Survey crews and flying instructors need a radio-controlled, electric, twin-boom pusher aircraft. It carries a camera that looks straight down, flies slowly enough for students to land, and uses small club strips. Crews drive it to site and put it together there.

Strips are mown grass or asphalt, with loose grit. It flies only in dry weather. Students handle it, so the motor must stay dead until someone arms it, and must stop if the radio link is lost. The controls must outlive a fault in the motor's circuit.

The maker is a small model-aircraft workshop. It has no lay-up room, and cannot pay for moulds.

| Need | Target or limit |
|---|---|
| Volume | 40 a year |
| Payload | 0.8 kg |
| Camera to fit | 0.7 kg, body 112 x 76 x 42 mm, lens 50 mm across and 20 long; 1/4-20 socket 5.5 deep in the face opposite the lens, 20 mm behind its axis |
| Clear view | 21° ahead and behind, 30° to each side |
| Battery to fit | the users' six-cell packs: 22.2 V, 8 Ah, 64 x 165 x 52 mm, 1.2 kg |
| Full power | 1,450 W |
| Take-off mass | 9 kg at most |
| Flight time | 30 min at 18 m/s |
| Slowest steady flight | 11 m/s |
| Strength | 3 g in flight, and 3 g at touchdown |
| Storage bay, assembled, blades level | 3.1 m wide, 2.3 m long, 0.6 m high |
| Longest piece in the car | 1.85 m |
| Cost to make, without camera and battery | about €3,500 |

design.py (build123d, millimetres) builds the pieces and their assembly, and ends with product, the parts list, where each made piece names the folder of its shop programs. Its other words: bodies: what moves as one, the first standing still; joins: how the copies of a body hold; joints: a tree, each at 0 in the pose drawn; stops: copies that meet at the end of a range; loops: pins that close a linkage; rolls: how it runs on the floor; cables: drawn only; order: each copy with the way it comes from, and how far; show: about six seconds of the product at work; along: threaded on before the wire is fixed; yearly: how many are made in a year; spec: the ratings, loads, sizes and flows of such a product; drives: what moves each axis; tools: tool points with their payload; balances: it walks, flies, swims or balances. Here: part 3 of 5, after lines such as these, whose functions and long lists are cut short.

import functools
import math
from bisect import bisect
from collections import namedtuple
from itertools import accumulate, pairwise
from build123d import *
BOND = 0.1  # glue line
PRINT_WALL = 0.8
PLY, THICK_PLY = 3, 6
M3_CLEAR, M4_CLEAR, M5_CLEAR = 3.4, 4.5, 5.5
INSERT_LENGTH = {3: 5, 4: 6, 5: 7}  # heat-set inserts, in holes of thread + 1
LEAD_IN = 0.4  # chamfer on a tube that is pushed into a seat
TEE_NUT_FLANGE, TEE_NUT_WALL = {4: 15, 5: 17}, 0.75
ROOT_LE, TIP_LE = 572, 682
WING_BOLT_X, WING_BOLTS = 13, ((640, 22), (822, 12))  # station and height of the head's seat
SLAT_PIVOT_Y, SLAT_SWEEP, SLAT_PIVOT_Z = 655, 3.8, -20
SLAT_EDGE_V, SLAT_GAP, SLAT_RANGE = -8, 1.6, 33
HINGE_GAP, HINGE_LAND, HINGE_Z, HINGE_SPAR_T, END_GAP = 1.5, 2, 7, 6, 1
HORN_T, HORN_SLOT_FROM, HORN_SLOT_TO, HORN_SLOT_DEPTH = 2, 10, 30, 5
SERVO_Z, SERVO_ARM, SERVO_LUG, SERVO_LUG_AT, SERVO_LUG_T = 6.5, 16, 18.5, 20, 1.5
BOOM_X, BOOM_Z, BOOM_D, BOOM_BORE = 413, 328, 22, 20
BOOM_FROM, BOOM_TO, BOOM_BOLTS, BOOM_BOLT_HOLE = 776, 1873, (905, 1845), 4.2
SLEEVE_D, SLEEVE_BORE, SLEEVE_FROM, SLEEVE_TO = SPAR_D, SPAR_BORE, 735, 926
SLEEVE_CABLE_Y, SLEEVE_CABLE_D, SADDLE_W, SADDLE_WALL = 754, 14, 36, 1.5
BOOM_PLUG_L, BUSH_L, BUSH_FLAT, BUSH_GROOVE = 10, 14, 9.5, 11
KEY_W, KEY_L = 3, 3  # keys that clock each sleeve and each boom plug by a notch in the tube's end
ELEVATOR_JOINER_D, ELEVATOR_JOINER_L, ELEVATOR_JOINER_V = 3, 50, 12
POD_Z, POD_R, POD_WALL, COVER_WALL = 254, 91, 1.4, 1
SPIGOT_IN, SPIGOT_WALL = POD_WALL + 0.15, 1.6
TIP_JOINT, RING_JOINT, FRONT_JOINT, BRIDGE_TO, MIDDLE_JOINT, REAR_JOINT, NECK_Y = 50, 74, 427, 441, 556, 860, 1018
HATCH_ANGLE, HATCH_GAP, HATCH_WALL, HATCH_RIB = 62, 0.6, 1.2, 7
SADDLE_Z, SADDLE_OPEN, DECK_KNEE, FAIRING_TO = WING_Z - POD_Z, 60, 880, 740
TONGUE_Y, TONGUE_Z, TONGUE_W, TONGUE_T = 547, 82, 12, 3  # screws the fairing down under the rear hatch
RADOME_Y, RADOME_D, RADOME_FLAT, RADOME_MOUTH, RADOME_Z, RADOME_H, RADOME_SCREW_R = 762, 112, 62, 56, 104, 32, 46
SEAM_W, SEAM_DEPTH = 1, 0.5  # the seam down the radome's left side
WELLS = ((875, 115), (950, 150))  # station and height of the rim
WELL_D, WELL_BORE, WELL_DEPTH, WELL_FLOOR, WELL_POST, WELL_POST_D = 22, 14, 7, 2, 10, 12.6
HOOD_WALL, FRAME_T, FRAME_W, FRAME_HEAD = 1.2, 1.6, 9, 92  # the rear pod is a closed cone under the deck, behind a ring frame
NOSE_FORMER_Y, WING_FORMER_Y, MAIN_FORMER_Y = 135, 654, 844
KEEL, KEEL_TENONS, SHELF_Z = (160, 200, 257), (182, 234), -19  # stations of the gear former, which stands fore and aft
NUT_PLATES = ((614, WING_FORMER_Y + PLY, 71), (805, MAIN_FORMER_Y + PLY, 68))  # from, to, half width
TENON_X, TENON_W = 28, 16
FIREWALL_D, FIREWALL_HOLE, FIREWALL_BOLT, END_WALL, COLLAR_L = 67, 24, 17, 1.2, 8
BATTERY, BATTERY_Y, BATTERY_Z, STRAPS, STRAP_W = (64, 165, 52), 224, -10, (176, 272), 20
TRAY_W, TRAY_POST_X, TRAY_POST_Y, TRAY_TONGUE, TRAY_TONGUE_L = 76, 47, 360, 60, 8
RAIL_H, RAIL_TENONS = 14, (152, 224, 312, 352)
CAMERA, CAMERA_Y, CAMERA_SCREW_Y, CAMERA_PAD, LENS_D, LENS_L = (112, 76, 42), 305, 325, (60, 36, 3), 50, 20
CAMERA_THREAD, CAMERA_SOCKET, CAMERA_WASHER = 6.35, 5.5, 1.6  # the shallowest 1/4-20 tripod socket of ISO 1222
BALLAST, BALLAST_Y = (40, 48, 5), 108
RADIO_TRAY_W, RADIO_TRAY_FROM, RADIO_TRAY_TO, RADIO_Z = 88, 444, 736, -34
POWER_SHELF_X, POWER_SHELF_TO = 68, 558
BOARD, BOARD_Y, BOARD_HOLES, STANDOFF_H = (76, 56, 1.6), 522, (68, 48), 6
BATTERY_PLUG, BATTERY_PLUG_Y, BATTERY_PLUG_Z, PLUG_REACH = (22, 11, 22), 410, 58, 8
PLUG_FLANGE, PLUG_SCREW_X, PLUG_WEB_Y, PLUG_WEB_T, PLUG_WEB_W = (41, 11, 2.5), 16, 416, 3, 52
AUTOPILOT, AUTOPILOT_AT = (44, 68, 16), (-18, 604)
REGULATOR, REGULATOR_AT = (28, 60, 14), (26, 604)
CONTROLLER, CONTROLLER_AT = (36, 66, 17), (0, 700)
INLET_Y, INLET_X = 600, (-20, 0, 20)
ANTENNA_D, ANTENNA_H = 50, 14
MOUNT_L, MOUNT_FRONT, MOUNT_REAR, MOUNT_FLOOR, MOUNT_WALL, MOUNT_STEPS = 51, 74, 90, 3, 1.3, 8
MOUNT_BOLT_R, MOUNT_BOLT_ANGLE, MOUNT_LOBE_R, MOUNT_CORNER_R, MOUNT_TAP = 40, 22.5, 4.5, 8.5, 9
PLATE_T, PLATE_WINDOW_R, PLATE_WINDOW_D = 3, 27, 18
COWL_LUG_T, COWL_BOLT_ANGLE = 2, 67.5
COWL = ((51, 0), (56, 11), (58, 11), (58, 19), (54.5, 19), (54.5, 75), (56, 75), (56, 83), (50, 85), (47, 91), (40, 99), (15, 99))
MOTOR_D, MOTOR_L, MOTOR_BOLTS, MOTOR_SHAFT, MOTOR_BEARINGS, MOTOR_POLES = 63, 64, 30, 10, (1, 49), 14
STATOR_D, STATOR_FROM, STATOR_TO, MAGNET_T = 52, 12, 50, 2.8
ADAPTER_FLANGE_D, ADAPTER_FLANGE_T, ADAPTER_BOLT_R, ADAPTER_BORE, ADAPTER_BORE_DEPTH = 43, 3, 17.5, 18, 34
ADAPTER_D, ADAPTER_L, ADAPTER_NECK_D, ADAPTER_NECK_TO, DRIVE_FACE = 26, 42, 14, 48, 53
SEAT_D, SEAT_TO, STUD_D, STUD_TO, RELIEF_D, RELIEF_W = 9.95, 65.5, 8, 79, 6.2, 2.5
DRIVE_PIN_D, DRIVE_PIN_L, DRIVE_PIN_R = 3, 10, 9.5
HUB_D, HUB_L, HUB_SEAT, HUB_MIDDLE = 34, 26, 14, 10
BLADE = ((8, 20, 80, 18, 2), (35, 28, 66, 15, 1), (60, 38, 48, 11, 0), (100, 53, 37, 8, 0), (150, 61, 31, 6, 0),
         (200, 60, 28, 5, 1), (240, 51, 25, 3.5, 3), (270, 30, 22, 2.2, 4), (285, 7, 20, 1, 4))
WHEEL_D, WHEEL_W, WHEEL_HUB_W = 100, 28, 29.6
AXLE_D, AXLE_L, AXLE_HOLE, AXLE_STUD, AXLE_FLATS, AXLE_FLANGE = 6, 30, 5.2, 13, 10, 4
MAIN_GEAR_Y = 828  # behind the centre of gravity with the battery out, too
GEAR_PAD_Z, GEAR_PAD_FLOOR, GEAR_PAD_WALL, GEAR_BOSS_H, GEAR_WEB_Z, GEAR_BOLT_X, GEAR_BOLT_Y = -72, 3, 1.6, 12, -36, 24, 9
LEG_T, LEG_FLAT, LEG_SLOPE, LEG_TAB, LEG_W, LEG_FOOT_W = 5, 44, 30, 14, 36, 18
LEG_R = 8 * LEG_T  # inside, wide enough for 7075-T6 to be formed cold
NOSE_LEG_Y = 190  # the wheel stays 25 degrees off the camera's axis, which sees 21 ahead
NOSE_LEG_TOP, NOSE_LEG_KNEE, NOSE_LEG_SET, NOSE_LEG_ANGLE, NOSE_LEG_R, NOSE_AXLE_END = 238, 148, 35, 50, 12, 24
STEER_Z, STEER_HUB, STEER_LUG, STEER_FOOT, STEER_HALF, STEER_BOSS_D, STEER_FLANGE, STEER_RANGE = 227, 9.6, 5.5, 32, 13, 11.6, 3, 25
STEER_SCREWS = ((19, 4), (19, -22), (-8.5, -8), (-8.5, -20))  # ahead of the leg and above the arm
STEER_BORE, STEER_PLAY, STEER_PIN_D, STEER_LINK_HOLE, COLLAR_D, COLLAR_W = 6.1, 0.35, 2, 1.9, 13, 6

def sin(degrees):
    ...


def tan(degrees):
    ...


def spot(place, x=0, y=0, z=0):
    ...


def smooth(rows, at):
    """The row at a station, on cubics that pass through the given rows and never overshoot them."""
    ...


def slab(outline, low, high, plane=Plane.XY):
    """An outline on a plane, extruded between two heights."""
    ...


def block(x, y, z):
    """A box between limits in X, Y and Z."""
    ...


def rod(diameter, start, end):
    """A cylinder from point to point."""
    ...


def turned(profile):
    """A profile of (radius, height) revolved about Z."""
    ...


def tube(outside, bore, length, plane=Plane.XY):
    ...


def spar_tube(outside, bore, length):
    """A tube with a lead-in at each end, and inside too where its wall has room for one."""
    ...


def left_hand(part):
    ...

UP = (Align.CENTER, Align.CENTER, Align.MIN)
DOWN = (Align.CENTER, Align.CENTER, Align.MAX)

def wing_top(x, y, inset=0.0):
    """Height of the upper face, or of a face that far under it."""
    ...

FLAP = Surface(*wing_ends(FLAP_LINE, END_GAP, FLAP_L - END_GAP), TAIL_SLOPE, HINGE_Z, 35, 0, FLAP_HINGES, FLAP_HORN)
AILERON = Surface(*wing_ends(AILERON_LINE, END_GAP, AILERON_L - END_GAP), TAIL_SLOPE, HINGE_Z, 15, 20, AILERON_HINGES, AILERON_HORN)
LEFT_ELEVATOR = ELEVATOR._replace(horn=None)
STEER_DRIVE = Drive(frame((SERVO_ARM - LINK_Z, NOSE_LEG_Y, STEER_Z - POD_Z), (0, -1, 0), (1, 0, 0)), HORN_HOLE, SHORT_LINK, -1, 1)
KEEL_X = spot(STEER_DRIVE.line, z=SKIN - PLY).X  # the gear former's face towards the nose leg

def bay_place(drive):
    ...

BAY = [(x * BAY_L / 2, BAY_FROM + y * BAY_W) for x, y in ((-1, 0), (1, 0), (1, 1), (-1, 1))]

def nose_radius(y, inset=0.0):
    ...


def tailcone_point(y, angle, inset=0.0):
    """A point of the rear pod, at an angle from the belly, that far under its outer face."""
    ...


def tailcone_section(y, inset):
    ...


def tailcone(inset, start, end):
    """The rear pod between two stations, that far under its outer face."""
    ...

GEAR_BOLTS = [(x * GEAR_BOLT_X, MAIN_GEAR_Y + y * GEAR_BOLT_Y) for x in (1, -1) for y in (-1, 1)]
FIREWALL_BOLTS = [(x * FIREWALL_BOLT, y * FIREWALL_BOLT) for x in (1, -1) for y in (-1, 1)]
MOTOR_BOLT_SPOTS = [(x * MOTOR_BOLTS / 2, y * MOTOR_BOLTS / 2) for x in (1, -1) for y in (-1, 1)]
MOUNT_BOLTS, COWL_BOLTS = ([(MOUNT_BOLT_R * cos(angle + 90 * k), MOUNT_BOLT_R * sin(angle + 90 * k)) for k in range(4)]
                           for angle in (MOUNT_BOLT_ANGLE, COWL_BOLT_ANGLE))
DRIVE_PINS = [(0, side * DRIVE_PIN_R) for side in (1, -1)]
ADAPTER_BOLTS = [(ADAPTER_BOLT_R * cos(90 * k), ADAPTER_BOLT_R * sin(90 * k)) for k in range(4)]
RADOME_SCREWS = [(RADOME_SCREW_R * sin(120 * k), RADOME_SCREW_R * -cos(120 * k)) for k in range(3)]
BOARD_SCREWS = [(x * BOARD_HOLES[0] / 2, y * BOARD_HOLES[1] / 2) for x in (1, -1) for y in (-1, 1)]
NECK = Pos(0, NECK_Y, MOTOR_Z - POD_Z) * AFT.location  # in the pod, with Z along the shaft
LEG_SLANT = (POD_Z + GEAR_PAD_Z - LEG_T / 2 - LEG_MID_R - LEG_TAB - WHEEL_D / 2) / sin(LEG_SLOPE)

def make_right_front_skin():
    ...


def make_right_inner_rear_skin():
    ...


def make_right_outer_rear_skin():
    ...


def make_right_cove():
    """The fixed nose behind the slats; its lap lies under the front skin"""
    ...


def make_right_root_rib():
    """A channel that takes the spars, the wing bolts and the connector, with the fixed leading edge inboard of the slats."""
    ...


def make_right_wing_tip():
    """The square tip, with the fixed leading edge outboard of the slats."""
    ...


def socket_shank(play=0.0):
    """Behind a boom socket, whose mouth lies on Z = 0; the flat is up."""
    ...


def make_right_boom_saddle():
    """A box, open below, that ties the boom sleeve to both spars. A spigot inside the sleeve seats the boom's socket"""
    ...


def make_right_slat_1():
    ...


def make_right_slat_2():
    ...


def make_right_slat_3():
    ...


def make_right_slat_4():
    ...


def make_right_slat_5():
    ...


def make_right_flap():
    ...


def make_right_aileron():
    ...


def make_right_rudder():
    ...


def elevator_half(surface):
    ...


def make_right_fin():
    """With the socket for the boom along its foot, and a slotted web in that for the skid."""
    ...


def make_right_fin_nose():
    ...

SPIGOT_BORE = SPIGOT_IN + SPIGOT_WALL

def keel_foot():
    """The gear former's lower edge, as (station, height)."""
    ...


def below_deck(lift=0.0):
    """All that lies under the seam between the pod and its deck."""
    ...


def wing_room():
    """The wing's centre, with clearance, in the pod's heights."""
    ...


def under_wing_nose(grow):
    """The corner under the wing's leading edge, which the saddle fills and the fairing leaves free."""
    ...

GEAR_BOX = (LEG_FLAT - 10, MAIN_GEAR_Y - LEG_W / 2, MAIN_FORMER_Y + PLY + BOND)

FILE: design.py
def make_saddle_shell():
    """Carries the wing on its flanges and nut plates, and the main leg on its pad."""
    collar, hoop, (box, front, rear) = REAR_JOINT - 5, MIDDLE_JOINT + 13, GEAR_BOX
    with BuildPart() as room:
        add(tailcone(POD_WALL, MIDDLE_JOINT - 1, collar))
        add(block((-POD_R, POD_R), (hoop, hoop + 3), (-POD_R - 1, 0)), mode=Mode.SUBTRACT)  # a rib ahead of the air inlets
        add(tailcone(POD_WALL + 3.5, hoop - 1, hoop + 4))
        web = front - GEAR_PAD_WALL, front  # with the main former, it spreads the leg's load into the sides
        add(block((-POD_R, POD_R), web, (-POD_R - 1, GEAR_WEB_Z)), mode=Mode.SUBTRACT)
        for side in (1, -1):
            for start, end in ((MIDDLE_JOINT + 12, NUT_PLATES[0][0] - 0.5), (NUT_PLATES[0][1] + 0.5, NUT_PLATES[1][0] - 0.5)):
                add(block((side * SADDLE_OPEN, side * POD_R), (start, end), (SADDLE_Z - COVER_WALL, SADDLE_Z)), mode=Mode.SUBTRACT)
            for start, end, half in NUT_PLATES:  # a rebate for each end of a nut plate
                seat = SADDLE_Z - THICK_PLY
                rebate = [(half + BOND, SADDLE_Z), (half + BOND, seat), (half - 3, seat), (half - 3, seat - 1.2), (POD_R, seat - 1.2), (POD_R, SADDLE_Z)]
                add(slab([(side * x, z) for x, z in rebate], -end - 1, 1 - start, Plane.XZ), mode=Mode.SUBTRACT)
    with BuildPart() as well:
        add(block((-box, box), (front, rear), (GEAR_PAD_Z + GEAR_PAD_FLOOR, 0)))
        with BuildSketch(Plane.XY.offset(GEAR_PAD_Z)):  # a boss for each insert, on ribs from wall to wall
            with Locations(*GEAR_BOLTS):
                Circle(5.5)
            with Locations((-GEAR_BOLT_X, MAIN_GEAR_Y), (GEAR_BOLT_X, MAIN_GEAR_Y)):
                Rectangle(3, 2 * LEG_W)
        extrude(amount=GEAR_BOSS_H, mode=Mode.SUBTRACT)
    with BuildPart() as bounds:
        add(under_wing_nose(0))
        add(wing_room(), mode=Mode.SUBTRACT)
        add(below_deck())
    with BuildPart() as shell:
        add(tailcone(0, MIDDLE_JOINT, REAR_JOINT))
        add(tailcone(SPIGOT_IN, REAR_JOINT, REAR_JOINT + 8))
        add(bounds.part, mode=Mode.INTERSECT)
        add(block((-box - GEAR_PAD_WALL, box + GEAR_PAD_WALL), (front - GEAR_PAD_WALL, rear + GEAR_PAD_WALL), (GEAR_PAD_Z, GEAR_WEB_Z)))
        add(room.part, mode=Mode.SUBTRACT)
        add(tailcone(SPIGOT_BORE, collar - 1, REAR_JOINT + 9), mode=Mode.SUBTRACT)
        add(well.part, mode=Mode.SUBTRACT)
        with Locations(*[(x, y, GEAR_PAD_Z) for x, y in GEAR_BOLTS]):
            Cylinder(2.5, GEAR_BOSS_H - 2, align=UP, mode=Mode.SUBTRACT)  # for M4 inserts
        with BuildSketch(Plane.XY.offset(-POD_R / 2)):  # cooling air enters here
            with Locations(*[(x, INLET_Y) for x in INLET_X]):
                SlotOverall(44, 10, rotation=90)
        extrude(amount=-POD_R, mode=Mode.SUBTRACT)
    return shell.part


WELL_SEATS = [(0, y, rim - WELL_DEPTH - WELL_FLOOR) for y, rim in WELLS]  # where the deck bears on the rear shell
WELL_BOSS_R = WELL_D / 2 + 1.4


def make_rear_shell():
    """Sweeps up to a collar that holds the firewall. Behind the wing a hood under the deck closes it to a cone, which carries the drive."""
    collar, cone = NECK_Y - COLLAR_L, DECK_KNEE + FRAME_T
    with BuildPart() as room:
        add(tailcone(POD_WALL, cone, collar))
        add(below_deck(-5), mode=Mode.INTERSECT)
        add(tailcone(SPIGOT_IN + HOOD_WALL, cone, collar))
        with Locations(*[Pos(*seat) * Pos(0, 0, -HOOD_WALL) for seat in WELL_SEATS]):
            Cylinder(WELL_BOSS_R + 0.4 + HOOD_WALL, POD_R, align=UP, mode=Mode.SUBTRACT)
    with BuildPart() as window:
        extrude(Face(tailcone_section(cone + 1, FRAME_W)), amount=FRAME_T + 2, dir=(0, -1, 0))
        split(bisect_by=Plane.XY.offset(FRAME_HEAD), keep=Keep.BOTTOM)
    with BuildPart() as shell:
        add(tailcone(0, REAR_JOINT, NECK_Y))
        add(below_deck(), mode=Mode.INTERSECT)
        add(tailcone(POD_WALL, REAR_JOINT - 1, DECK_KNEE), mode=Mode.SUBTRACT)
        add(tailcone(SPIGOT_IN, DECK_KNEE, NECK_Y))
        add([room.part, window.part], mode=Mode.SUBTRACT)
        with Locations(*WELL_SEATS):
            Cylinder(WELL_BOSS_R + 0.4, POD_R, align=UP, mode=Mode.SUBTRACT)
            Cylinder(WELL_POST_D / 2, WELL_POST, align=DOWN)
        add(block((-WELL_POST_D / 2 + 1, WELL_POST_D / 2 - 1), (WELLS[0][0], cone), (FRAME_HEAD, WELL_SEATS[0][2])))  # hangs the front post on the frame
        with Locations(*WELL_SEATS):
            Cylinder(3, 2 * WELL_POST, align=DOWN, mode=Mode.SUBTRACT)  # for M5 inserts
        with Locations(NECK):
            with Locations((0, 0, -END_WALL)):
                Cylinder(FIREWALL_D / 2 + BOND, COLLAR_L, align=DOWN, mode=Mode.SUBTRACT)
            Cylinder(FIREWALL_HOLE / 2, 6, mode=Mode.SUBTRACT)
            with Locations(*FIREWALL_BOLTS):
                Cylinder(M4_CLEAR / 2, 6, mode=Mode.SUBTRACT)
    return shell.part


PLINTH_D = RADOME_D - 2


def fairing_edge(y):
    """Where the fairing has thinned to a printable edge on the wing."""
    points = [tailcone_point(y, angle) for angle in range(130, 181, 2)]
    return smooth([(p.Z - SADDLE_Z - wing_top(p.X, y, -0.15), p.X) for p in points], PRINT_WALL + 0.2)[0], y


def make_wing_fairing():
    """Blends the pod into the wing's nose; bonded to the deck. Both end on the wing in a printable edge, not a feather edge"""
    edge = [fairing_edge(y) for y in range(ROOT_LE + 18, FAIRING_TO + 1, 15)]
    with BuildPart() as fairing:
        add(tailcone(0, MIDDLE_JOINT + HATCH_GAP, RADOME_Y - 10))
        add(below_deck(BOND), mode=Mode.SUBTRACT)
        add(tailcone(POD_WALL, MIDDLE_JOINT - 1, RADOME_Y - RADOME_D / 2 - 6), mode=Mode.SUBTRACT)
        add(wing_room(), mode=Mode.SUBTRACT)
        add(under_wing_nose(0.9), mode=Mode.SUBTRACT)
        with BuildSketch():
            with BuildLine():
                Spline(*edge)
                Polyline(edge[-1], (0, FAIRING_TO), (0, MIDDLE_JOINT), (POD_R, MIDDLE_JOINT), (POD_R, edge[0][1] - 5), edge[0])
            make_face()
            mirror(about=Plane.YZ)
        extrude(amount=2 * POD_R, dir=(0, 0, 1), mode=Mode.INTERSECT)
        with Locations((0, RADOME_Y)):
            Cylinder(PLINTH_D / 2 + BOND, 2 * POD_R, align=UP, mode=Mode.SUBTRACT)
        riser, top = MIDDLE_JOINT + 1, POD_R - POD_WALL / 2
        tongue = [(TONGUE_Y - 4, TONGUE_Z), (riser + 5, TONGUE_Z), (riser + 6, top), (riser, top),
                  (riser, TONGUE_Z + TONGUE_T), (TONGUE_Y - 4, TONGUE_Z + TONGUE_T)]
        add(slab(tongue, -TONGUE_W / 2, TONGUE_W / 2, Plane.YZ))
        with Locations((0, TONGUE_Y, TONGUE_Z)):
            Cylinder(M3_CLEAR / 2, TONGUE_T, align=UP, mode=Mode.SUBTRACT)
    return fairing.part


def make_deck():
    """Covers the wing's rear bolts and the rear pod, and carries the radome on a plinth."""
    floor, stem = -WELL_DEPTH - WELL_FLOOR, WELL_BORE / 2 + 1.2
    with BuildPart() as bosses:
        with Locations(*[(0, y, rim) for y, rim in WELLS]):
            add(turned([(0, floor), (stem, floor), (stem, -5), (WELL_BOSS_R, -4), (WELL_BOSS_R, 20), (0, 20)]))
        add(tailcone(COVER_WALL / 2, RADOME_Y, NECK_Y), mode=Mode.INTERSECT)
    with BuildPart() as deck:
        add(tailcone(0, RADOME_Y, NECK_Y - HATCH_GAP))
        add(tailcone(COVER_WALL, RADOME_Y - 1, NECK_Y + 1), mode=Mode.SUBTRACT)
        with Locations((0, RADOME_Y, RADOME_Z)):
            Cylinder(PLINTH_D / 2, RADOME_Z - SADDLE_Z, align=DOWN)
            with Locations((0, 0, -1.5)):
                Cylinder(PLINTH_D / 2 - COVER_WALL, RADOME_Z, align=DOWN, mode=Mode.SUBTRACT)
            with Locations(*RADOME_SCREWS):
                Cylinder(1.6, 6, mode=Mode.SUBTRACT)
            with Locations((0, RADOME_FLAT / 2 + 4)):
                Cylinder(5, 6, mode=Mode.SUBTRACT)  # antenna lead
            with Locations((0, PLINTH_D / 2, -7)):
                Box(28, 24, 30, align=DOWN, mode=Mode.SUBTRACT)  # open towards the rear pod
        add(below_deck(BOND), mode=Mode.SUBTRACT)
        add(wing_room(), mode=Mode.SUBTRACT)
        add(bosses.part)
        with Locations(*[(0, y, rim) for y, rim in WELLS]):
            Cylinder(WELL_D / 2 + 0.2, 20, align=UP, mode=Mode.SUBTRACT)
            Cylinder(WELL_BORE / 2 + BOND, WELL_DEPTH, align=DOWN, mode=Mode.SUBTRACT)
            Cylinder(M5_CLEAR / 2, -floor, align=DOWN, mode=Mode.SUBTRACT)
    return deck.part


WELL_CUP = [(M5_CLEAR / 2, -WELL_DEPTH), (WELL_BORE / 2 - 0.5, -WELL_DEPTH), (WELL_BORE / 2, 0.5 - WELL_DEPTH), (WELL_BORE / 2, 0), (WELL_D / 2, 0),
            (WELL_D / 2, 1), (WELL_D / 2 - 0.5, 1.5), (5, 1.5), (5, 2 - WELL_DEPTH), (M5_CLEAR / 2, 2 - WELL_DEPTH)]


def make_bolt_well():
    return turned(WELL_CUP)


def make_radome():
    def dome(inset):
        with BuildPart() as solid:
            Cylinder(RADOME_D / 2 - inset, RADOME_H - inset, align=UP)
            fillet(solid.edges().group_by(Axis.Z)[-1], (RADOME_D - RADOME_FLAT) / 2 - inset)
        return solid.part

    def strip(width, inset):
        with BuildPart() as layer:
            add(block((-RADOME_D, -RADOME_FLAT / 2 - 1), (-width / 2, width / 2), (0, RADOME_H + 1)))
            add(dome(inset), mode=Mode.SUBTRACT)
        return layer.part
    with BuildPart() as room:
        add(dome(COVER_WALL))
        add(strip(SEAM_W + 2 * COVER_WALL, SEAM_DEPTH + COVER_WALL), mode=Mode.SUBTRACT)
        with Locations(*RADOME_SCREWS):
            Cylinder(3.4, RADOME_H, align=UP, mode=Mode.SUBTRACT)
    with BuildPart() as radome:
        add(dome(0))
        add(room.part, mode=Mode.SUBTRACT)
        add(strip(SEAM_W, SEAM_DEPTH), mode=Mode.SUBTRACT)
        Cylinder(RADOME_MOUTH / 2, RADOME_H, align=UP, mode=Mode.SUBTRACT)
        with Locations(*RADOME_SCREWS):
            Cylinder(1.15, 10, align=UP, mode=Mode.SUBTRACT)
    return radome.part


def make_radome_lid():
    """The flat crown, with a lip that centres it."""
    lip = RADOME_MOUTH / 2 - BOND
    return turned([(0, 0), (lip - 1, 0), (lip - 1, -2), (lip - 0.3, -2), (lip, -1.5), (lip, 0), (RADOME_FLAT / 2, 0), (RADOME_FLAT / 2, 1.2), (0, 1.2)])


def former_plane(y):
    """Sketch X and Y are the pod's X and Z; it is extruded forward."""
    return Plane.XZ.offset(-y - PLY)


def make_nose_former():
    """Takes the battery tray's tongue"""
    radius = nose_radius(NOSE_FORMER_Y, POD_WALL + 0.05)
    with BuildPart() as former:
        with BuildSketch(former_plane(NOSE_FORMER_Y)):
            Circle(radius)
            Rectangle(3 * radius, radius, align=(Align.CENTER, Align.MIN), mode=Mode.SUBTRACT)
            with Locations((0, BATTERY_Z - PLY)):
                Rectangle(TRAY_TONGUE + 0.6, PLY + 0.5, align=(Align.CENTER, Align.MIN), mode=Mode.SUBTRACT)
            with Locations((0, -32)):
                SlotOverall(52, 22, mode=Mode.SUBTRACT)
        extrude(amount=PLY)
    return former.part


def tenons(y, length, play=0.0):
    """A former's two tenons, or the mortises or notches for them, about a line of the sketch."""
    with BuildSketch() as pair:
        with Locations((-TENON_X, y), (TENON_X, y)):
            Rectangle(TENON_W + play, length + play)
    return pair.sketch


def make_gear_former():
    """Stands fore and aft beside the nose leg, and carries its bearing and its servo"""
    corners = [spot(bay_place(STEER_DRIVE), *corner) for corner in BAY]
    with BuildPart() as former:
        with BuildSketch(Plane.YZ.offset(KEEL_X)):
            Polygon(*keel_foot(), (KEEL[-1], SHELF_Z), (KEEL[0], SHELF_Z), align=None)
            with Locations(*[(y, SHELF_Z) for y in KEEL_TENONS]):
                Rectangle(TENON_W, 2 * PLY)
            Polygon(*[(p.Y, p.Z) for p in corners], align=None, mode=Mode.SUBTRACT)
            with Locations(*[(NOSE_LEG_Y - ahead, STEER_Z - POD_Z + z) for ahead, z in STEER_SCREWS]):
                Circle(M3_CLEAR / 2, mode=Mode.SUBTRACT)
        extrude(amount=PLY)
    return former.part


def shelf_edge():
    return [(math.sqrt(nose_radius(y, POD_WALL + BOND) ** 2 - SHELF_Z ** 2), y) for y in KEEL]


def make_gear_shelf():
    """Ties the gear former's top edge to the wall, which makes a box of the two"""
    with BuildPart() as shelf:
        with BuildSketch(Plane.XY.offset(SHELF_Z)):
            Polygon(*shelf_edge(), (KEEL_X, KEEL[-1]), (KEEL_X, KEEL[0]), align=None)
            with Locations(*[(KEEL_X, y) for y in KEEL_TENONS]):
                Rectangle(2 * PLY, TENON_W + 2 * BOND, mode=Mode.SUBTRACT)
        extrude(amount=PLY)
    return shelf.part


def keel_former(y, windows, tongue=()):
    """Stands between the belly and a nut plate, and drops in between the saddle's flanges"""
    half, top = SADDLE_OPEN - 1, SADDLE_Z - THICK_PLY
    with BuildPart() as former:
        with BuildSketch(former_plane(y)):
            add(Plane.XZ.offset(-y - PLY).to_local_coords(Face(tailcone_section(y + PLY, POD_WALL + BOND))))
            Polygon((-half, -POD_R), (half, -POD_R), (half, top), (-half, top), align=None, mode=Mode.INTERSECT)
            add(tenons(top, 2 * (THICK_PLY - 0.5)))
            if tongue:
                Polygon(*tongue, align=None)
            for width, low, high in windows:
                with Locations((0, (low + high) / 2)):
                    RectangleRounded(width, high - low, 4, mode=Mode.SUBTRACT)
        extrude(amount=PLY)
    return former.part


def make_wing_former():
    return keel_former(WING_FORMER_Y, ((RADIO_TRAY_W + 10, RADIO_Z - PLY, SADDLE_Z - 18), (76, -70, RADIO_Z - PLY - 10)))


def make_main_former():
    half, foot = GEAR_BOX[0] - BOND, GEAR_PAD_Z + GEAR_BOSS_H
    return keel_former(MAIN_FORMER_Y, ((RADIO_TRAY_W, -22, SADDLE_Z - 18),), [(-half, foot), (half, foot), (half, 0), (-half, 0)])


def nut_plate(number):
    """Spans the saddle from rebate to rebate, and holds two of the wing's blind nuts"""
    start, end, half = NUT_PLATES[number]
    with BuildPart() as plate:
        with BuildSketch(Plane.XY.offset(SADDLE_Z)):
            with Locations((0, (start + end) / 2)):
                Rectangle(2 * half, end - start)
            add(tenons((WING_FORMER_Y, MAIN_FORMER_Y)[number] + PLY / 2, PLY, 3 * BOND), mode=Mode.SUBTRACT)
            with Locations((0, WING_BOLTS[number][0])):
                with GridLocations(2 * WING_BOLT_X, 0, 2, 1):
                    Circle(5 / 2 + TEE_NUT_WALL, mode=Mode.SUBTRACT)
                with GridLocations(94, 0, 2, 1):
                    Circle(11, mode=Mode.SUBTRACT)
        extrude(amount=-THICK_PLY)
    return plate.part


def make_front_nut_plate():
    return nut_plate(0)


def make_rear_nut_plate():
    return nut_plate(1)


def make_firewall():
    """Holds the motor mount's four blind nuts"""
    with BuildPart() as wall:
        with BuildSketch():
            Circle(FIREWALL_D / 2)
            Circle(FIREWALL_HOLE / 2, mode=Mode.SUBTRACT)
            with Locations(*FIREWALL_BOLTS):
                Circle(4 / 2 + TEE_NUT_WALL, mode=Mode.SUBTRACT)
        extrude(amount=THICK_PLY)
    return wall.part


TRAY_FROM, TRAY_TO = NOSE_FORMER_Y + PLY + 0.3, TRAY_POST_Y + 8  # its shoulders and its rear edge


def make_battery_tray():
    """Battery on top, camera below, a rail along each edge; it lifts out through the front hatch"""
    edge = [(TRAY_TONGUE / 2, TRAY_FROM - TRAY_TONGUE_L), (TRAY_TONGUE / 2, TRAY_FROM), (TRAY_W / 2, TRAY_FROM), (TRAY_W / 2, TRAY_POST_Y - 32),
            (TRAY_POST_X + 7, TRAY_POST_Y - 8), (TRAY_POST_X + 7, TRAY_TO)]
    with BuildPart() as tray:
        with BuildSketch(Plane.XY.offset(BATTERY_Z)):
            Polygon(*edge, *[(-x, y) for x, y in edge[::-1]], align=None)
            with Locations(*[(side * TRAY_W / 2, y) for y in STRAPS for side in (1, -1)]):
                Rectangle(TRAY_W - BATTERY[0], STRAP_W + 2, mode=Mode.SUBTRACT)
            with Locations(*[(side * (TRAY_W - PLY) / 2, y) for y in RAIL_TENONS for side in (1, -1)]):
                Rectangle(PLY + 2 * BOND, TENON_W + 2 * BOND, mode=Mode.SUBTRACT)
            with Locations((0, BATTERY_Y)):
                RectangleRounded(44, 56, 8, mode=Mode.SUBTRACT)
            with Locations(*[(side * TRAY_POST_X, TRAY_POST_Y) for side in (1, -1)]):
                Circle(M3_CLEAR / 2, mode=Mode.SUBTRACT)
            with Locations((0, CAMERA_SCREW_Y)):
                Circle(3.3, mode=Mode.SUBTRACT)  # 1/4-20 camera screw
        extrude(amount=-PLY)
    return tray.part

def make_tray_rail():
    """Stands on edge on the tray and bridges the straps' notches, about its own mid-plane"""
    with BuildPart() as rail:
        with BuildSketch(Plane.YZ):
            Polygon((TRAY_FROM, 0), (TRAY_TO, 0), (TRAY_TO, RAIL_H / 2), (TRAY_TO - 40, RAIL_H), (TRAY_FROM + 25, RAIL_H), (TRAY_FROM, RAIL_H / 2), align=None)
            with Locations(*[(y, 0) for y in RAIL_TENONS]):
                Rectangle(TENON_W, 2 * (PLY - BOND))
        extrude(amount=PLY / 2, both=True)
    return rail.part


def make_ballast_plate():
    """Sawn from flat bar; the second battery and its regulator stand on it"""
    with BuildPart() as plate:
        Box(*BALLAST, align=UP)
        chamfer(plate.edges(), 0.5)
    return plate.part


def make_camera_pad():
    """Keeps the camera from turning on its screw, and damps it"""
    with BuildPart() as pad:
        with BuildSketch():
            RectangleRounded(*CAMERA_PAD[:2], 4)
            Circle(3.3, mode=Mode.SUBTRACT)
        extrude(amount=CAMERA_PAD[2])
    return pad.part


def make_radio_tray():
    """Carries the electronics, with windows for the cooling air under the board and the three larger units"""
    with BuildPart() as tray:
        with BuildSketch(Plane.XY.offset(RADIO_Z)):
            with Locations((0, (RADIO_TRAY_FROM + RADIO_TRAY_TO) / 2)):
                RectangleRounded(RADIO_TRAY_W, RADIO_TRAY_TO - RADIO_TRAY_FROM, 5)
            with Locations((0, RADIO_TRAY_FROM)):  # room for the power sensor and the motor's fuse
                RectangleRounded(POWER_SHELF_X, POWER_SHELF_TO - RADIO_TRAY_FROM, 5, align=Align.MIN)
            with Locations((0, BOARD_Y)):
                RectangleRounded(BOARD_HOLES[0] - 16, BOARD[1], 6, mode=Mode.SUBTRACT)
                with Locations(*BOARD_SCREWS):
                    Circle(M3_CLEAR / 2, mode=Mode.SUBTRACT)
            for size, at in ((AUTOPILOT, AUTOPILOT_AT), (REGULATOR, REGULATOR_AT), (CONTROLLER, CONTROLLER_AT)):
                with Locations(at):
                    RectangleRounded(size[0] - 12, size[1] - 14, 5, mode=Mode.SUBTRACT)
        extrude(amount=-PLY)
    return tray.part


def make_servo_board():
    """Passes twelve signals and, each through a fuse of its own, twelve 6 V branches to three latching headers. Each of its two supply inputs has an ideal diode"""
    with BuildPart() as board:
        with BuildSketch():
            Rectangle(*BOARD[:2])
            with Locations(*BOARD_SCREWS):
                Circle(1.6, mode=Mode.SUBTRACT)
        extrude(amount=BOARD[2])
    return board.part


# ---------------------------------------------------------------- Propeller drive
def mount_pocket(step):
    """The room in the mount at one of its steps, counted from the floor, and the height at which it begins."""
    low = MOUNT_FLOOR + (MOUNT_L - MOUNT_FLOOR) * step / MOUNT_STEPS
    inside = (MOUNT_FRONT + (MOUNT_REAR - MOUNT_FRONT) * low / MOUNT_L) / 2 - MOUNT_WALL
    with BuildSketch(Plane.XY.offset(low)) as room:
        RegularPolygon(inside - MOUNT_CORNER_R, 8, major_radius=False, rotation=22.5)
        with Locations(*MOUNT_BOLTS):
            Circle(MOUNT_LOBE_R + MOUNT_CORNER_R - 0.1 * step, mode=Mode.SUBTRACT)
        offset(amount=MOUNT_CORNER_R)
    return room.sketch, low


def make_motor_mount():
    """An eight-sided cup; its floor is bolted to the firewall, and the motor plate to its rim."""
    with BuildPart() as mount:
        for z, flats in ((0, MOUNT_FRONT), (MOUNT_L, MOUNT_REAR)):
            with BuildSketch(Plane.XY.offset(z)):
                RegularPolygon(flats / 2, 8, major_radius=False, rotation=22.5)
        loft(ruled=True)
        for step in range(MOUNT_STEPS):
            extrude(mount_pocket(step)[0], amount=MOUNT_L, dir=(0, 0, 1), mode=Mode.SUBTRACT)
        Cylinder(FIREWALL_HOLE / 2, 3 * MOUNT_FLOOR, mode=Mode.SUBTRACT)
        with Locations(*FIREWALL_BOLTS):
            Cylinder(M4_CLEAR / 2, 3 * MOUNT_FLOOR, mode=Mode.SUBTRACT)
        with Locations(*[(x, y, MOUNT_L) for x, y in MOUNT_BOLTS]):
            Cylinder(1.5, MOUNT_TAP, align=DOWN, mode=Mode.SUBTRACT)  # M3
            Cylinder(1.25, MOUNT_TAP + 2, align=DOWN, mode=Mode.SUBTRACT)
    return mount.part


def make_motor_plate():
    """Closes the mount and carries the motor; leads and air pass its windows"""
    with BuildPart() as plate:
        with BuildSketch():
            RegularPolygon(MOUNT_REAR / 2, 8, major_radius=False, rotation=22.5)
            Circle(9, mode=Mode.SUBTRACT)
            with PolarLocations(PLATE_WINDOW_R, 4):
                SlotCenterToCenter(6, PLATE_WINDOW_D, mode=Mode.SUBTRACT)
            with Locations(*MOTOR_BOLT_SPOTS):
                Circle(M4_CLEAR / 2, mode=Mode.SUBTRACT)
            with Locations(*MOUNT_BOLTS):
                Circle(M3_CLEAR / 2, mode=Mode.SUBTRACT)
            with Locations(*COWL_BOLTS):
                Circle(1.5, mode=Mode.SUBTRACT)  # M3
        extrude(amount=PLATE_T)
    return plate.part


def make_cowl():
    """Its lugs are screwed to the motor plate. Its end has eight vents and four holes for the driver"""
    inside = [(15, 98), (39.5, 98), (46, 90.5), (49.2, 84.2), (53.5, 82), (53.5, 11), (50, 0)]
    with BuildPart() as cowl:
        add(turned([*COWL, *inside]))
        with BuildSketch(Plane.XY.offset(PLATE_T)):
            with PolarLocations(MOUNT_BOLT_R + 6, 4, COWL_BOLT_ANGLE):
                SlotCenterToCenter(12, 2 * MOUNT_LOBE_R)
            Circle(51.6, mode=Mode.INTERSECT)
            with Locations(*COWL_BOLTS):
                Circle(M3_CLEAR / 2, mode=Mode.SUBTRACT)
        extrude(amount=COWL_LUG_T)
        with BuildSketch(Plane.XY.offset(COWL[-4][1])):
            with PolarLocations(26, 8):
                Circle(6.5)
            with Locations(*COWL_BOLTS):
                Circle(3.3)
        extrude(amount=20, mode=Mode.SUBTRACT)
    return cowl.part


def make_motor_base():
    with BuildPart() as base:
        with BuildSketch():
            Circle(MOTOR_D / 2 - 1)
            with PolarLocations(PLATE_WINDOW_R - 4, 4):
                Circle(6, mode=Mode.SUBTRACT)
            with Locations(*MOTOR_BOLT_SPOTS):
                Circle(2, mode=Mode.SUBTRACT)
        extrude(amount=7)
        Cylinder(12, MOTOR_BEARINGS[1] + 5, align=UP)  # bearing tube
        Cylinder(8.5, MOTOR_L, align=UP, mode=Mode.SUBTRACT)
        Cylinder(9.5, MOTOR_BEARINGS[0] + 5, align=UP, mode=Mode.SUBTRACT)
        with Locations((0, 0, MOTOR_BEARINGS[1])):
            Cylinder(9.5, 6, align=UP, mode=Mode.SUBTRACT)
    return base.part


def make_motor_stator():
    """Twelve wound teeth."""
    with BuildPart() as stator:
        with BuildSketch(Plane.XY.offset(STATOR_FROM)):
            Circle(STATOR_D / 2)
            with PolarLocations(STATOR_D / 2 - 4, 12, 15):
                Rectangle(12, 2, mode=Mode.SUBTRACT)
            Circle(12, mode=Mode.SUBTRACT)
        extrude(amount=STATOR_TO - STATOR_FROM)
        with Locations((0, 0, (STATOR_FROM + STATOR_TO) / 2)):
            with PolarLocations(19.5, 12):
                Box(8, 6, STATOR_TO - STATOR_FROM + 7)  # the coils' heads
    return stator.part


def make_motor_bell():
    """With its shaft, and a spigot for the propeller adapter."""
    inner, shaft = STATOR_D / 2 + 0.4 + MAGNET_T, MOTOR_SHAFT / 2
    end = MOTOR_BEARINGS[1] + 5
    with BuildPart() as bell:
        add(turned([(0, -1.5), (shaft, -1.5), (shaft, 0), (4, 0), (4, 1), (shaft, 1), (shaft, end), (6.4, end), (6.4, end + 2), (20, end + 2), (22, end + 4),
                    (inner, end + 4), (inner, 8), (MOTOR_D / 2, 8), (MOTOR_D / 2, end + 5), (MOTOR_D / 2 - 2, end + 7), (ADAPTER_FLANGE_D / 2, end + 7),
                    (ADAPTER_FLANGE_D / 2, MOTOR_L), (ADAPTER_BORE / 2 - 0.02, MOTOR_L), (ADAPTER_BORE / 2 - 0.02, MOTOR_L + 2),
                    (ADAPTER_BORE / 2 - 0.5, MOTOR_L + 2.5), (0, MOTOR_L + 2.5)]))
        with Locations((0, 0, end + 5)):
            with PolarLocations(25.5, 12):
                Cylinder(3, 8, mode=Mode.SUBTRACT)
        with Locations(*[(x, y, MOTOR_L) for x, y in ADAPTER_BOLTS]):
            Cylinder(1.5, 7, align=DOWN, mode=Mode.SUBTRACT)
    return bell.part


def make_motor_magnet():
    with BuildPart() as magnet:
        with BuildSketch(Plane.XZ):
            with Locations((STATOR_D / 2 + 0.4, STATOR_FROM)):
                Rectangle(MAGNET_T, STATOR_TO - STATOR_FROM, align=Align.MIN)
        revolve(axis=Axis.Z, revolution_arc=0.8 * 360 / MOTOR_POLES)
    return magnet.part


ADAPTER_PROFILE = [(STUD_D / 2 - 1, STUD_TO), (STUD_D / 2, STUD_TO - 1), (STUD_D / 2, SEAT_TO + RELIEF_W), (RELIEF_D / 2, SEAT_TO + RELIEF_W),
                   (RELIEF_D / 2, SEAT_TO), (SEAT_D / 2 - 0.5, SEAT_TO), (SEAT_D / 2, SEAT_TO - 0.5), (SEAT_D / 2, DRIVE_FACE),
                   (ADAPTER_D / 2 - 0.3, DRIVE_FACE), (ADAPTER_D / 2, DRIVE_FACE - 0.3), (ADAPTER_D / 2, ADAPTER_NECK_TO),
                   (ADAPTER_NECK_D / 2, ADAPTER_NECK_TO), (ADAPTER_NECK_D / 2, ADAPTER_L), (ADAPTER_D / 2, ADAPTER_L),
                   (ADAPTER_D / 2, ADAPTER_FLANGE_T), (ADAPTER_FLANGE_D / 2, ADAPTER_FLANGE_T), (ADAPTER_FLANGE_D / 2, 0)]


def make_propeller_adapter():
    """Bolted to the bell; a drive face with two pins, a 10 mm propeller seat and an M8 stud."""
    with BuildPart() as adapter:
        add(turned([(0, STUD_TO), *ADAPTER_PROFILE, (ADAPTER_BORE / 2 + 0.3, 0), (ADAPTER_BORE / 2, 0.3),
                    (ADAPTER_BORE / 2, ADAPTER_BORE_DEPTH), (0, ADAPTER_BORE_DEPTH)]))
        with Locations(*ADAPTER_BOLTS):
            Cylinder(M3_CLEAR / 2, 3 * ADAPTER_FLANGE_T, mode=Mode.SUBTRACT)
        with Locations(*[(x, y, ADAPTER_NECK_TO) for x, y in DRIVE_PINS]):
            Cylinder(DRIVE_PIN_D / 2, DRIVE_PIN_L, align=UP, mode=Mode.SUBTRACT)
    return adapter.part


def make_drive_pin():
    """Grooved pin ISO 8741; the half below Z = 0 has the raised grooves."""
    plain, raised, half = DRIVE_PIN_D / 2, DRIVE_PIN_D / 2 + 0.02, DRIVE_PIN_L / 2
    return turned([(0, -half), (plain - 0.3, -half), (raised, 0.3 - half), (raised, -0.2), (plain, 0), (plain, half - 0.4), (plain - 0.4, half), (0, half)])


def make_propeller():
    """Two blades along X, of 670 pitch. It turns about +Z and pushes towards -Z; the nut lies sunk in the hub."""
    sides = (((-0.5, 0), (-0.42, 0.36), (-0.2, 0.58), (0.1, 0.5), (0.35, 0.25), (0.5, 0)),
             ((0.5, 0), (0.35, -0.15), (0.1, -0.34), (-0.2, -0.42), (-0.42, -0.3), (-0.5, 0)))
    sections = []
    for k in range(15):
        radius = BLADE[0][0] + (BLADE[-1][0] - BLADE[0][0]) * sin(90 * k / 14) ** 1.3
        width, angle, thick, back = smooth(BLADE, radius)
        place = Pos(radius, 0, HUB_MIDDLE + back) * Rot(-angle, 0, 0)
        sections.append(Wire([Edge.make_spline([spot(place, 0, -u * width, -v * thick) for u, v in side], parameters=list(range(6))) for side in sides]))
    with BuildPart() as propeller:
        Cylinder(HUB_D / 2, HUB_L, align=UP)
        blade = Solid.make_loft(sections)
        for angle in (0, 180):
            add(blade.rotate(Axis.Z, angle))
        Cylinder(5, HUB_L, align=UP, mode=Mode.SUBTRACT)
        with Locations((0, 0, HUB_SEAT)):
            Cylinder(11, HUB_L, align=UP, mode=Mode.SUBTRACT)
        with Locations(*DRIVE_PINS):
            Cylinder(DRIVE_PIN_D / 2 + 0.1, DRIVE_PIN_L / 2 + 1, align=UP, mode=Mode.SUBTRACT)
    return propeller.part


# ---------------------------------------------------------------- Undercarriage
def make_main_leg():
    """A tapered spring strip, with the top of its flat on Z = 0."""
    shoulder = Pos(LEG_FLAT, 0, -LEG_T - LEG_R) * Rot(0, LEG_SLOPE, 0) * Pos(0, 0, LEG_R)
    knee = shoulder * Pos(LEG_SLANT, 0, 0)
    foot = knee * Pos(0, 0, -LEG_R) * Rot(0, 90 - LEG_SLOPE, 0) * Pos(0, 0, LEG_R)
    with BuildPart() as leg:
        add(block((0, LEG_FLAT), (-LEG_W / 2, LEG_W / 2), (-LEG_T, 0)))
        for start, width, angle in ((Pos(LEG_FLAT, 0, -LEG_T), LEG_W, LEG_SLOPE), (knee, LEG_FOOT_W, 90 - LEG_SLOPE)):
            with BuildSketch(Plane(start * Plane.YZ.location)):
                Rectangle(width, LEG_T, align=(Align.CENTER, Align.MIN))
            revolve(axis=Axis(spot(start, z=-LEG_R), (0, 1, 0)), revolution_arc=angle)
        with BuildSketch(Plane(shoulder)):
            Polygon((0, -LEG_W / 2), (LEG_SLANT, -LEG_FOOT_W / 2), (LEG_SLANT, LEG_FOOT_W / 2), (0, LEG_W / 2), align=None)
        extrude(amount=LEG_T)
        with BuildSketch(Plane(foot)):
            Rectangle(LEG_TAB, LEG_FOOT_W, align=(Align.MIN, Align.CENTER))
            with Locations((LEG_TAB, 0)):
                Circle(LEG_FOOT_W / 2)
                Circle(AXLE_HOLE / 2, mode=Mode.SUBTRACT)
        extrude(amount=LEG_T)
        mirror(about=Plane.YZ)
        with Locations(*[(x, y - MAIN_GEAR_Y) for x, y in GEAR_BOLTS]):
            Cylinder(M4_CLEAR / 2, 3 * LEG_T, mode=Mode.SUBTRACT)
    return leg.part


def make_nose_leg():
    """Steers about Z, and is cranked round the wheel."""
    lead = NOSE_LEG_R * tan(NOSE_LEG_ANGLE / 2)
    knee = NOSE_LEG_KNEE - lead
    with BuildPart() as leg:
        with BuildLine(Plane.XZ) as path:
            FilletPolyline((0, NOSE_LEG_TOP), (0, knee), (NOSE_LEG_SET, knee - NOSE_LEG_SET / tan(NOSE_LEG_ANGLE)),
                           (NOSE_LEG_SET, WHEEL_D / 2), (-NOSE_AXLE_END, WHEEL_D / 2), radius=NOSE_LEG_R)
        with BuildSketch(Plane.XY.offset(NOSE_LEG_TOP)):
            Circle(AXLE_D / 2)
        sweep(path=path.wire())
        with Locations((0, 0, STEER_Z)):
            Cylinder(STEER_PIN_D / 2, 2 * AXLE_D, rotation=(90, 0, 0), mode=Mode.SUBTRACT)
    return leg.part


def make_steering_block():
    """Two bearing lugs about Z, tied by a web, with the steering arm between them. X points forward and Y at the gear former."""
    inner, boss = STEER_HUB / 2 + STEER_PLAY, STEER_BOSS_D / 2
    top = inner + STEER_LUG
    with BuildPart() as part:
        for low in (inner, -STEER_FOOT):
            with BuildSketch(Plane.XY.offset(low)):
                Circle(boss)
                Polygon((1 - boss, 0), (0, 1 - boss), (STEER_HALF, 0), (STEER_HALF, KEEL_X), (-STEER_HALF, KEEL_X), align=None)
            extrude(amount=STEER_LUG)
        add(rod(STEER_BOSS_D, (0, 0, -STEER_FOOT), (0, 0, -inner)))
        add(block((STEER_HALF - 2, STEER_HALF), (0, KEEL_X), (-STEER_FOOT, top)))
        with BuildSketch(Plane.XZ.offset(-KEEL_X)):
            with Locations((-STEER_HALF, -STEER_FOOT)):
                Rectangle(STEER_HALF + STEER_SCREWS[0][0] + 4.5, STEER_FOOT + top, align=Align.MIN)
            with Locations(*STEER_SCREWS):
                Circle(M3_CLEAR / 2, mode=Mode.SUBTRACT)
        extrude(amount=STEER_FLANGE)
        Cylinder(STEER_BORE / 2, 3 * STEER_FOOT, mode=Mode.SUBTRACT)
    return part.part


def make_steering_arm():
    with BuildPart() as arm:
        Cylinder(7, STEER_HUB)
        with BuildSketch():
            Polygon((-4.5, 0), (4.5, 0), (2.8, SERVO_ARM), (-2.8, SERVO_ARM), align=None)
            with Locations((0, SERVO_ARM)):
                Circle(2.8)
                Circle(STEER_LINK_HOLE / 2, mode=Mode.SUBTRACT)
        extrude(amount=HORN_T / 2, both=True)
        Cylinder(AXLE_D / 2 + 0.1, STEER_HUB, mode=Mode.SUBTRACT)
        Cylinder(STEER_PIN_D / 2, 16, rotation=(0, 90, 0), mode=Mode.SUBTRACT)
    return arm.part


def make_wheel_hub():
    bore, half = AXLE_D / 2 + 0.05, WHEEL_HUB_W / 2
    side = [(bore, half), (6, half), (6, 6), (23, 6), (23, 11), (28, 11), (28, 9.5), (25, 9.5)]
    return turned(side + [(r, -z) for r, z in side[::-1]])


def make_tyre():
    with BuildPart() as tyre:
        with BuildSketch(Plane.XZ):
            with Locations(((WHEEL_D / 2 + 28) / 2, 0)):
                RectangleRounded(WHEEL_D / 2 - 28, WHEEL_W, 10)
            with Locations((25, 0)):
                Rectangle(12, 19, align=(Align.MIN, Align.CENTER))
        revolve(axis=Axis.Z)
    return tyre.part


def make_wheel_collar():
    with BuildPart() as collar:
        Cylinder(COLLAR_D / 2, COLLAR_W)
        Cylinder(AXLE_D / 2 + 0.03, COLLAR_W, mode=Mode.SUBTRACT)
        Cylinder(1.5, COLLAR_D, rotation=(-90, 0, 0), align=UP, mode=Mode.SUBTRACT)
    return collar.part


def make_axle():
    """Bolt-on axle with an M5 stud; its hexagon bears on Z = 0."""
    shaft, end = AXLE_D / 2, AXLE_FLANGE + AXLE_L + COLLAR_W + 1
    with BuildPart() as axle:
        add(turned([(0, -AXLE_STUD), (2, -AXLE_STUD), (2.5, 0.5 - AXLE_STUD), (2.5, 0), (shaft, 0), (shaft, end - 0.5), (shaft - 0.5, end), (0, end)]))
        with BuildSketch():
            RegularPolygon(AXLE_FLATS / 2, 6, major_radius=False)
        extrude(amount=AXLE_FLANGE)
    return axle.part


# ---------------------------------------------------------------- Bought parts
def key_notch(side):
    """In a tube's end on Z = 0, below (1) or above (-1) its axis."""
    return block((-KEY_W / 2 - BOND, KEY_W / 2 + BOND), (0, side * SLEEVE_D), (-KEY_L - BOND, KEY_L + BOND))


def make_boom():
    """Carbon tube, supplied cut, drilled and notched, and ground to h9 where it enters sleeve and fin, where it stays bare; Z runs aft and Y down."""
    with BuildPart() as boom:
        add(spar_tube(BOOM_D, BOOM_BORE, BOOM_TO - BOOM_FROM))
        with Locations(*[(0, 0, y - BOOM_FROM) for y in BOOM_BOLTS]):
            Cylinder(BOOM_BOLT_HOLE / 2, BOOM_D, rotation=(-90, 0, 0), align=UP, mode=Mode.SUBTRACT)
        with Locations((0, 0, 0), (0, 0, BOOM_TO - BOOM_FROM)):
            add(key_notch(-1), mode=Mode.SUBTRACT)
    return boom.part


def make_boom_sleeve():
    """Carbon tube of the inner spar's size, supplied cut, drilled and notched; Z runs aft and Y down. The bolt draws the boom against its lower wall."""
    with BuildPart() as sleeve:
        add(spar_tube(SLEEVE_D, SLEEVE_BORE, SLEEVE_TO - SLEEVE_FROM))
        add(key_notch(1), mode=Mode.SUBTRACT)
        with Locations((0, 0, SLEEVE_CABLE_Y - SLEEVE_FROM)):
            Cylinder(SLEEVE_CABLE_D / 2, 2 * SLEEVE_D, rotation=(0, 90, 0), mode=Mode.SUBTRACT)
        with Locations((0, 0, BOOM_BOLTS[0] - SLEEVE_FROM)):
            Cylinder(M4_CLEAR / 2, SLEEVE_D, rotation=(-90, 0, 0), align=UP, mode=Mode.SUBTRACT)
    return sleeve.part


def make_boom_plug():
    """Bonded into the boom's end, which lies on Z = 0. Its nose has a key for the socket, and its barrel one that bottoms in the boom's notch."""
    with BuildPart() as plug:
        add(turned([(0, -6), (5.5, -6), (6, -5.5), (6, 0), (BOOM_BORE / 2 - 0.05, 0), (BOOM_BORE / 2 - 0.05, BOOM_PLUG_L), (0, BOOM_PLUG_L)]))
        add(block((-1, 1), (5, 7), (-5.5, 0)))
        add(block((-KEY_W / 2, KEY_W / 2), (0, LEAD_IN - BOOM_D / 2), (0, KEY_L + BOND)))
    return plug.part


def make_boom_socket():
    with BuildPart() as socket:
        Cylinder(BOOM_D / 2, BOOM_PLUG_L, align=DOWN)
        add(socket_shank())
        Cylinder(6.1, 6.2, align=DOWN, mode=Mode.SUBTRACT)
        add(block((-1.1, 1.1), (5, 7.2), (-6.2, 0)), mode=Mode.SUBTRACT)
    return socket.part


def unit(size, edge=2):
    """A cased unit standing on Z = 0."""
    with BuildPart() as case:
        Box(*size, align=UP)
        fillet(case.edges().filter_by(Axis.Z), edge)
        chamfer(case.edges().group_by(Axis.Z)[-1], edge / 3)
    return case.part


def keyed_pair(size, reach):
    """A socket standing on Z = 0 and the plug that hangs under it, keyed by two cut corners."""
    def nose(wall):
        width, length = size[0] / 2 - wall, size[1] / 2 - wall
        return slab([(-width, -length), (width, -length), (width, length - 2), (width - 2, length), (2 - width, length), (-width, length - 2)], 0, reach)
    with BuildPart() as socket:
        Box(*size, align=UP)
        add(nose(1.5), mode=Mode.SUBTRACT)
    with BuildPart() as plug:
        Box(size[0], size[1], 12, align=DOWN)
        chamfer(plug.edges().group_by(Axis.Z)[0], 1.5)
        add(nose(1.48))
    return socket.part, plug.part


def make_battery_socket():
    """Its flange lies on the front of the middle shell's web."""
    with BuildPart() as socket:
        with BuildSketch(Plane.XY.offset(PLUG_WEB_Y - BATTERY_PLUG_Y)):
            Rectangle(*PLUG_FLANGE[:2])
            Rectangle(*BATTERY_PLUG[:2], mode=Mode.SUBTRACT)
            with GridLocations(2 * PLUG_SCREW_X, 0, 2, 1):
                Circle(1.6, mode=Mode.SUBTRACT)
        extrude(amount=-PLUG_FLANGE[2])
        add(keyed_pair(BATTERY_PLUG, PLUG_REACH)[0])
    return socket.part


def make_elevator_joiner():
    return rod(ELEVATOR_JOINER_D, (-ELEVATOR_JOINER_L / 2, 0, 0), (ELEVATOR_JOINER_L / 2, 0, 0))


def make_antenna():
    return turned([(0, 0), (ANTENNA_D / 2, 0), (ANTENNA_D / 2, ANTENNA_H - 4), (ANTENNA_D / 2 - 4, ANTENNA_H), (0, ANTENNA_H)])


def make_camera():
    """Its top lies on Z = 0 and it looks down, with the picture's long side along the span."""
    with BuildPart() as camera:
        Box(*CAMERA, align=DOWN)
        fillet(camera.edges().filter_by(Axis.Z), 8)
        with Locations((0, 0, -CAMERA[2])):
            add(turned([(0, 0), (0, 3 - LENS_L), (LENS_D / 2 - 4, 2 - LENS_L), (LENS_D / 2 - 3, -LENS_L), (LENS_D / 2, -LENS_L), (LENS_D / 2, 0)]))
        with Locations((0, CAMERA_SCREW_Y - CAMERA_Y, 0)):
            Cylinder(CAMERA_THREAD / 2, CAMERA_SOCKET, align=DOWN, mode=Mode.SUBTRACT)  # 1/4-20 tripod socket, ISO 1222
    return camera.part


def make_strap():
    with BuildPart() as strap:
        with BuildSketch(Plane.XZ):
            with Locations((0, (BATTERY[2] - PLY) / 2)):
                RectangleRounded(BATTERY[0] + 2.4, BATTERY[2] + PLY + 2.4, 1.2)
                Rectangle(BATTERY[0], BATTERY[2] + PLY, mode=Mode.SUBTRACT)
        extrude(amount=STRAP_W / 2, both=True)
    return strap.part


def screw(diameter, length, head_d, head_h, key, domed=False):
    """The head bears on Z = 0 and the shank points down."""
    edge = head_d / 4 if domed else head_h / 10
    with BuildPart() as part:
        add(turned([(0, -length), (0.38 * diameter, -length), (diameter / 2, 0.12 * diameter - length), (diameter / 2, 0), (head_d / 2, 0),
                    (head_d / 2, head_h * (0.3 if domed else 0.9)), (head_d / 2 - edge, head_h), (0, head_h)]))
        with BuildSketch(Plane.XY.offset(head_h)):
            RegularPolygon(key / 2, 6, major_radius=False)
        extrude(amount=-head_h * 0.55, mode=Mode.SUBTRACT)
    return part.part


def cap_screw(diameter, length):
    """ISO 4762"""
    head_d, key = {3: (5.5, 2.5), 4: (7, 3), 5: (8.5, 4)}[diameter]
    return screw(diameter, length, head_d, diameter, key)


def button_screw(diameter, length):
    """ISO 7380"""
    return screw(diameter, length, 1.9 * diameter, 0.55 * diameter, {3: 2, 4: 2.5}[diameter], True)


def tapping_screw(diameter, length):
    head_d, head_h = {2.2: (4.2, 1.8), 2.9: (5.5, 2.4)}[diameter]
    with BuildPart() as part:
        add(turned([(0, -length), (0.1 * diameter, -length), (diameter / 2, 0.8 * diameter - length), (diameter / 2, 0), (head_d / 2, 0),
                    (head_d / 2, 0.55 * head_h), (head_d / 3, head_h), (0, head_h)]))
        with Locations((0, 0, head_h)):
            with PolarLocations(0, 2, angular_range=180):
                Box(head_d / 2, head_d / 9, head_h, mode=Mode.SUBTRACT)
    return part.part


def lock_nut(diameter):
    """ISO 10511"""
    flats, body, height = {3: (5.5, 2.4, 4), 5: (8, 4.7, 6.2), 8: (13, 6.8, 9.2)}[diameter]
    with BuildPart() as nut:
        with BuildSketch():
            RegularPolygon(flats / 2, 6, major_radius=False)
        extrude(amount=body)
        with Locations((0, 0, body)):
            Cone(0.47 * flats, 0.4 * flats, height - body, align=UP)
        Cylinder(diameter / 2, 3 * height, mode=Mode.SUBTRACT)
    return nut.part


def plain_nut(diameter):
    """ISO 4032"""
    flats, height = {2.5: (5, 2), 3: (5.5, 2.4)}[diameter]
    with BuildPart() as nut:
        with BuildSketch():
            RegularPolygon(flats / 2, 6, major_radius=False, rotation=30)
            Circle(diameter / 2, mode=Mode.SUBTRACT)
        extrude(amount=height)
    return nut.part


def make_standoff():
    """M3, with a stud of 6 below Z = 0 and a thread 4.5 deep at the top."""
    with BuildPart() as standoff:
        with BuildSketch():
            RegularPolygon(2.75, 6, major_radius=False, rotation=30)
        extrude(amount=STANDOFF_H)
        add(turned([(0, -6), (1.2, -6), (1.5, -5.7), (1.5, -0.75), (1.2, -0.75), (1.2, 0), (0, 0)]))
        with Locations((0, 0, STANDOFF_H)):
            Cylinder(1.5, 4.5, align=DOWN, mode=Mode.SUBTRACT)
    return standoff.part


def set_screw(diameter, length):
    """ISO 4026"""
    with BuildPart() as part:
        add(turned([(0, 0), (diameter / 2, 0), (diameter / 2, 0.5 - length), (diameter / 3, -length), (0, -length)]))
        with BuildSketch():
            RegularPolygon(diameter / 4, 6, major_radius=False)
        extrude(amount=-0.4 * length, mode=Mode.SUBTRACT)
    return part.part


def make_motor_clip():
    with BuildPart() as clip:
        add(tube(12.8, 8, 0.95))
        Box(6.5, 8, 3, align=(Align.CENTER, Align.MIN, Align.CENTER), mode=Mode.SUBTRACT)
    return clip.part


def insert(diameter):
    return tube(diameter + 1, diameter, INSERT_LENGTH[diameter], Plane.XY.offset(-INSERT_LENGTH[diameter]))


def tee_nut(diameter):
    """The flange seats on Z = 0. Its four prongs, which cut their own way into the wood, are left undrawn"""
    bore, barrel, flange = diameter / 2, diameter / 2 + TEE_NUT_WALL + 0.02, TEE_NUT_FLANGE[diameter] / 2
    return turned([(bore, 1.2), (flange, 1.2), (flange, 0), (barrel, 0), (barrel, 0.2 - THICK_PLY), (bore, 0.2 - THICK_PLY)])


# ---------------------------------------------------------------- The left side's own pieces
def make_left_front_skin():
    return left_hand(make_right_front_skin())


def make_left_inner_rear_skin():
    return left_hand(make_right_inner_rear_skin())


def make_left_outer_rear_skin():
    return left_hand(make_right_outer_rear_skin())


def make_left_cove():
    return left_hand(make_right_cove())


def make_left_root_rib():
    return left_hand(make_right_root_rib())


def make_left_wing_tip():
    return left_hand(make_right_wing_tip())


def make_left_boom_saddle():
    return left_hand(make_right_boom_saddle())


def make_left_slat_1():
    return left_hand(make_right_slat_1())


def make_left_slat_2():
    return left_hand(make_right_slat_2())


def make_left_slat_3():
    return left_hand(make_right_slat_3())


def make_left_slat_4():
    return left_hand(make_right_slat_4())


def make_left_slat_5():
    return left_hand(make_right_slat_5())


def make_left_flap():
    return left_hand(make_right_flap())


def make_left_aileron():
    return left_hand(make_right_aileron())


def make_left_rudder():
    return left_hand(make_right_rudder())


def make_left_fin():
    return left_hand(make_right_fin())


def make_left_fin_nose():
    return left_hand(make_right_fin_nose())


def make_left_elevator():
    return left_hand(elevator_half(LEFT_ELEVATOR))


# ---------------------------------------------------------------- Where the copies go
# A controlled axis: its body, the side and the frame that it lies in, its drive, the height of its axis, and its travel
Control = namedtuple("Control", "name side base drive axis_z travel")
SIDES = {"right": 1, "left": -1}
WING_CONTROLS = (("inner slat", SLAT_PIVOT_Z, (0, SLAT_RANGE)), ("outer slat", SLAT_PIVOT_Z, (0, SLAT_RANGE)),
                 ("flap", HINGE_Z, (-FLAP.down, FLAP.up)), ("aileron", HINGE_Z, (-AILERON.down, AILERON.up)))
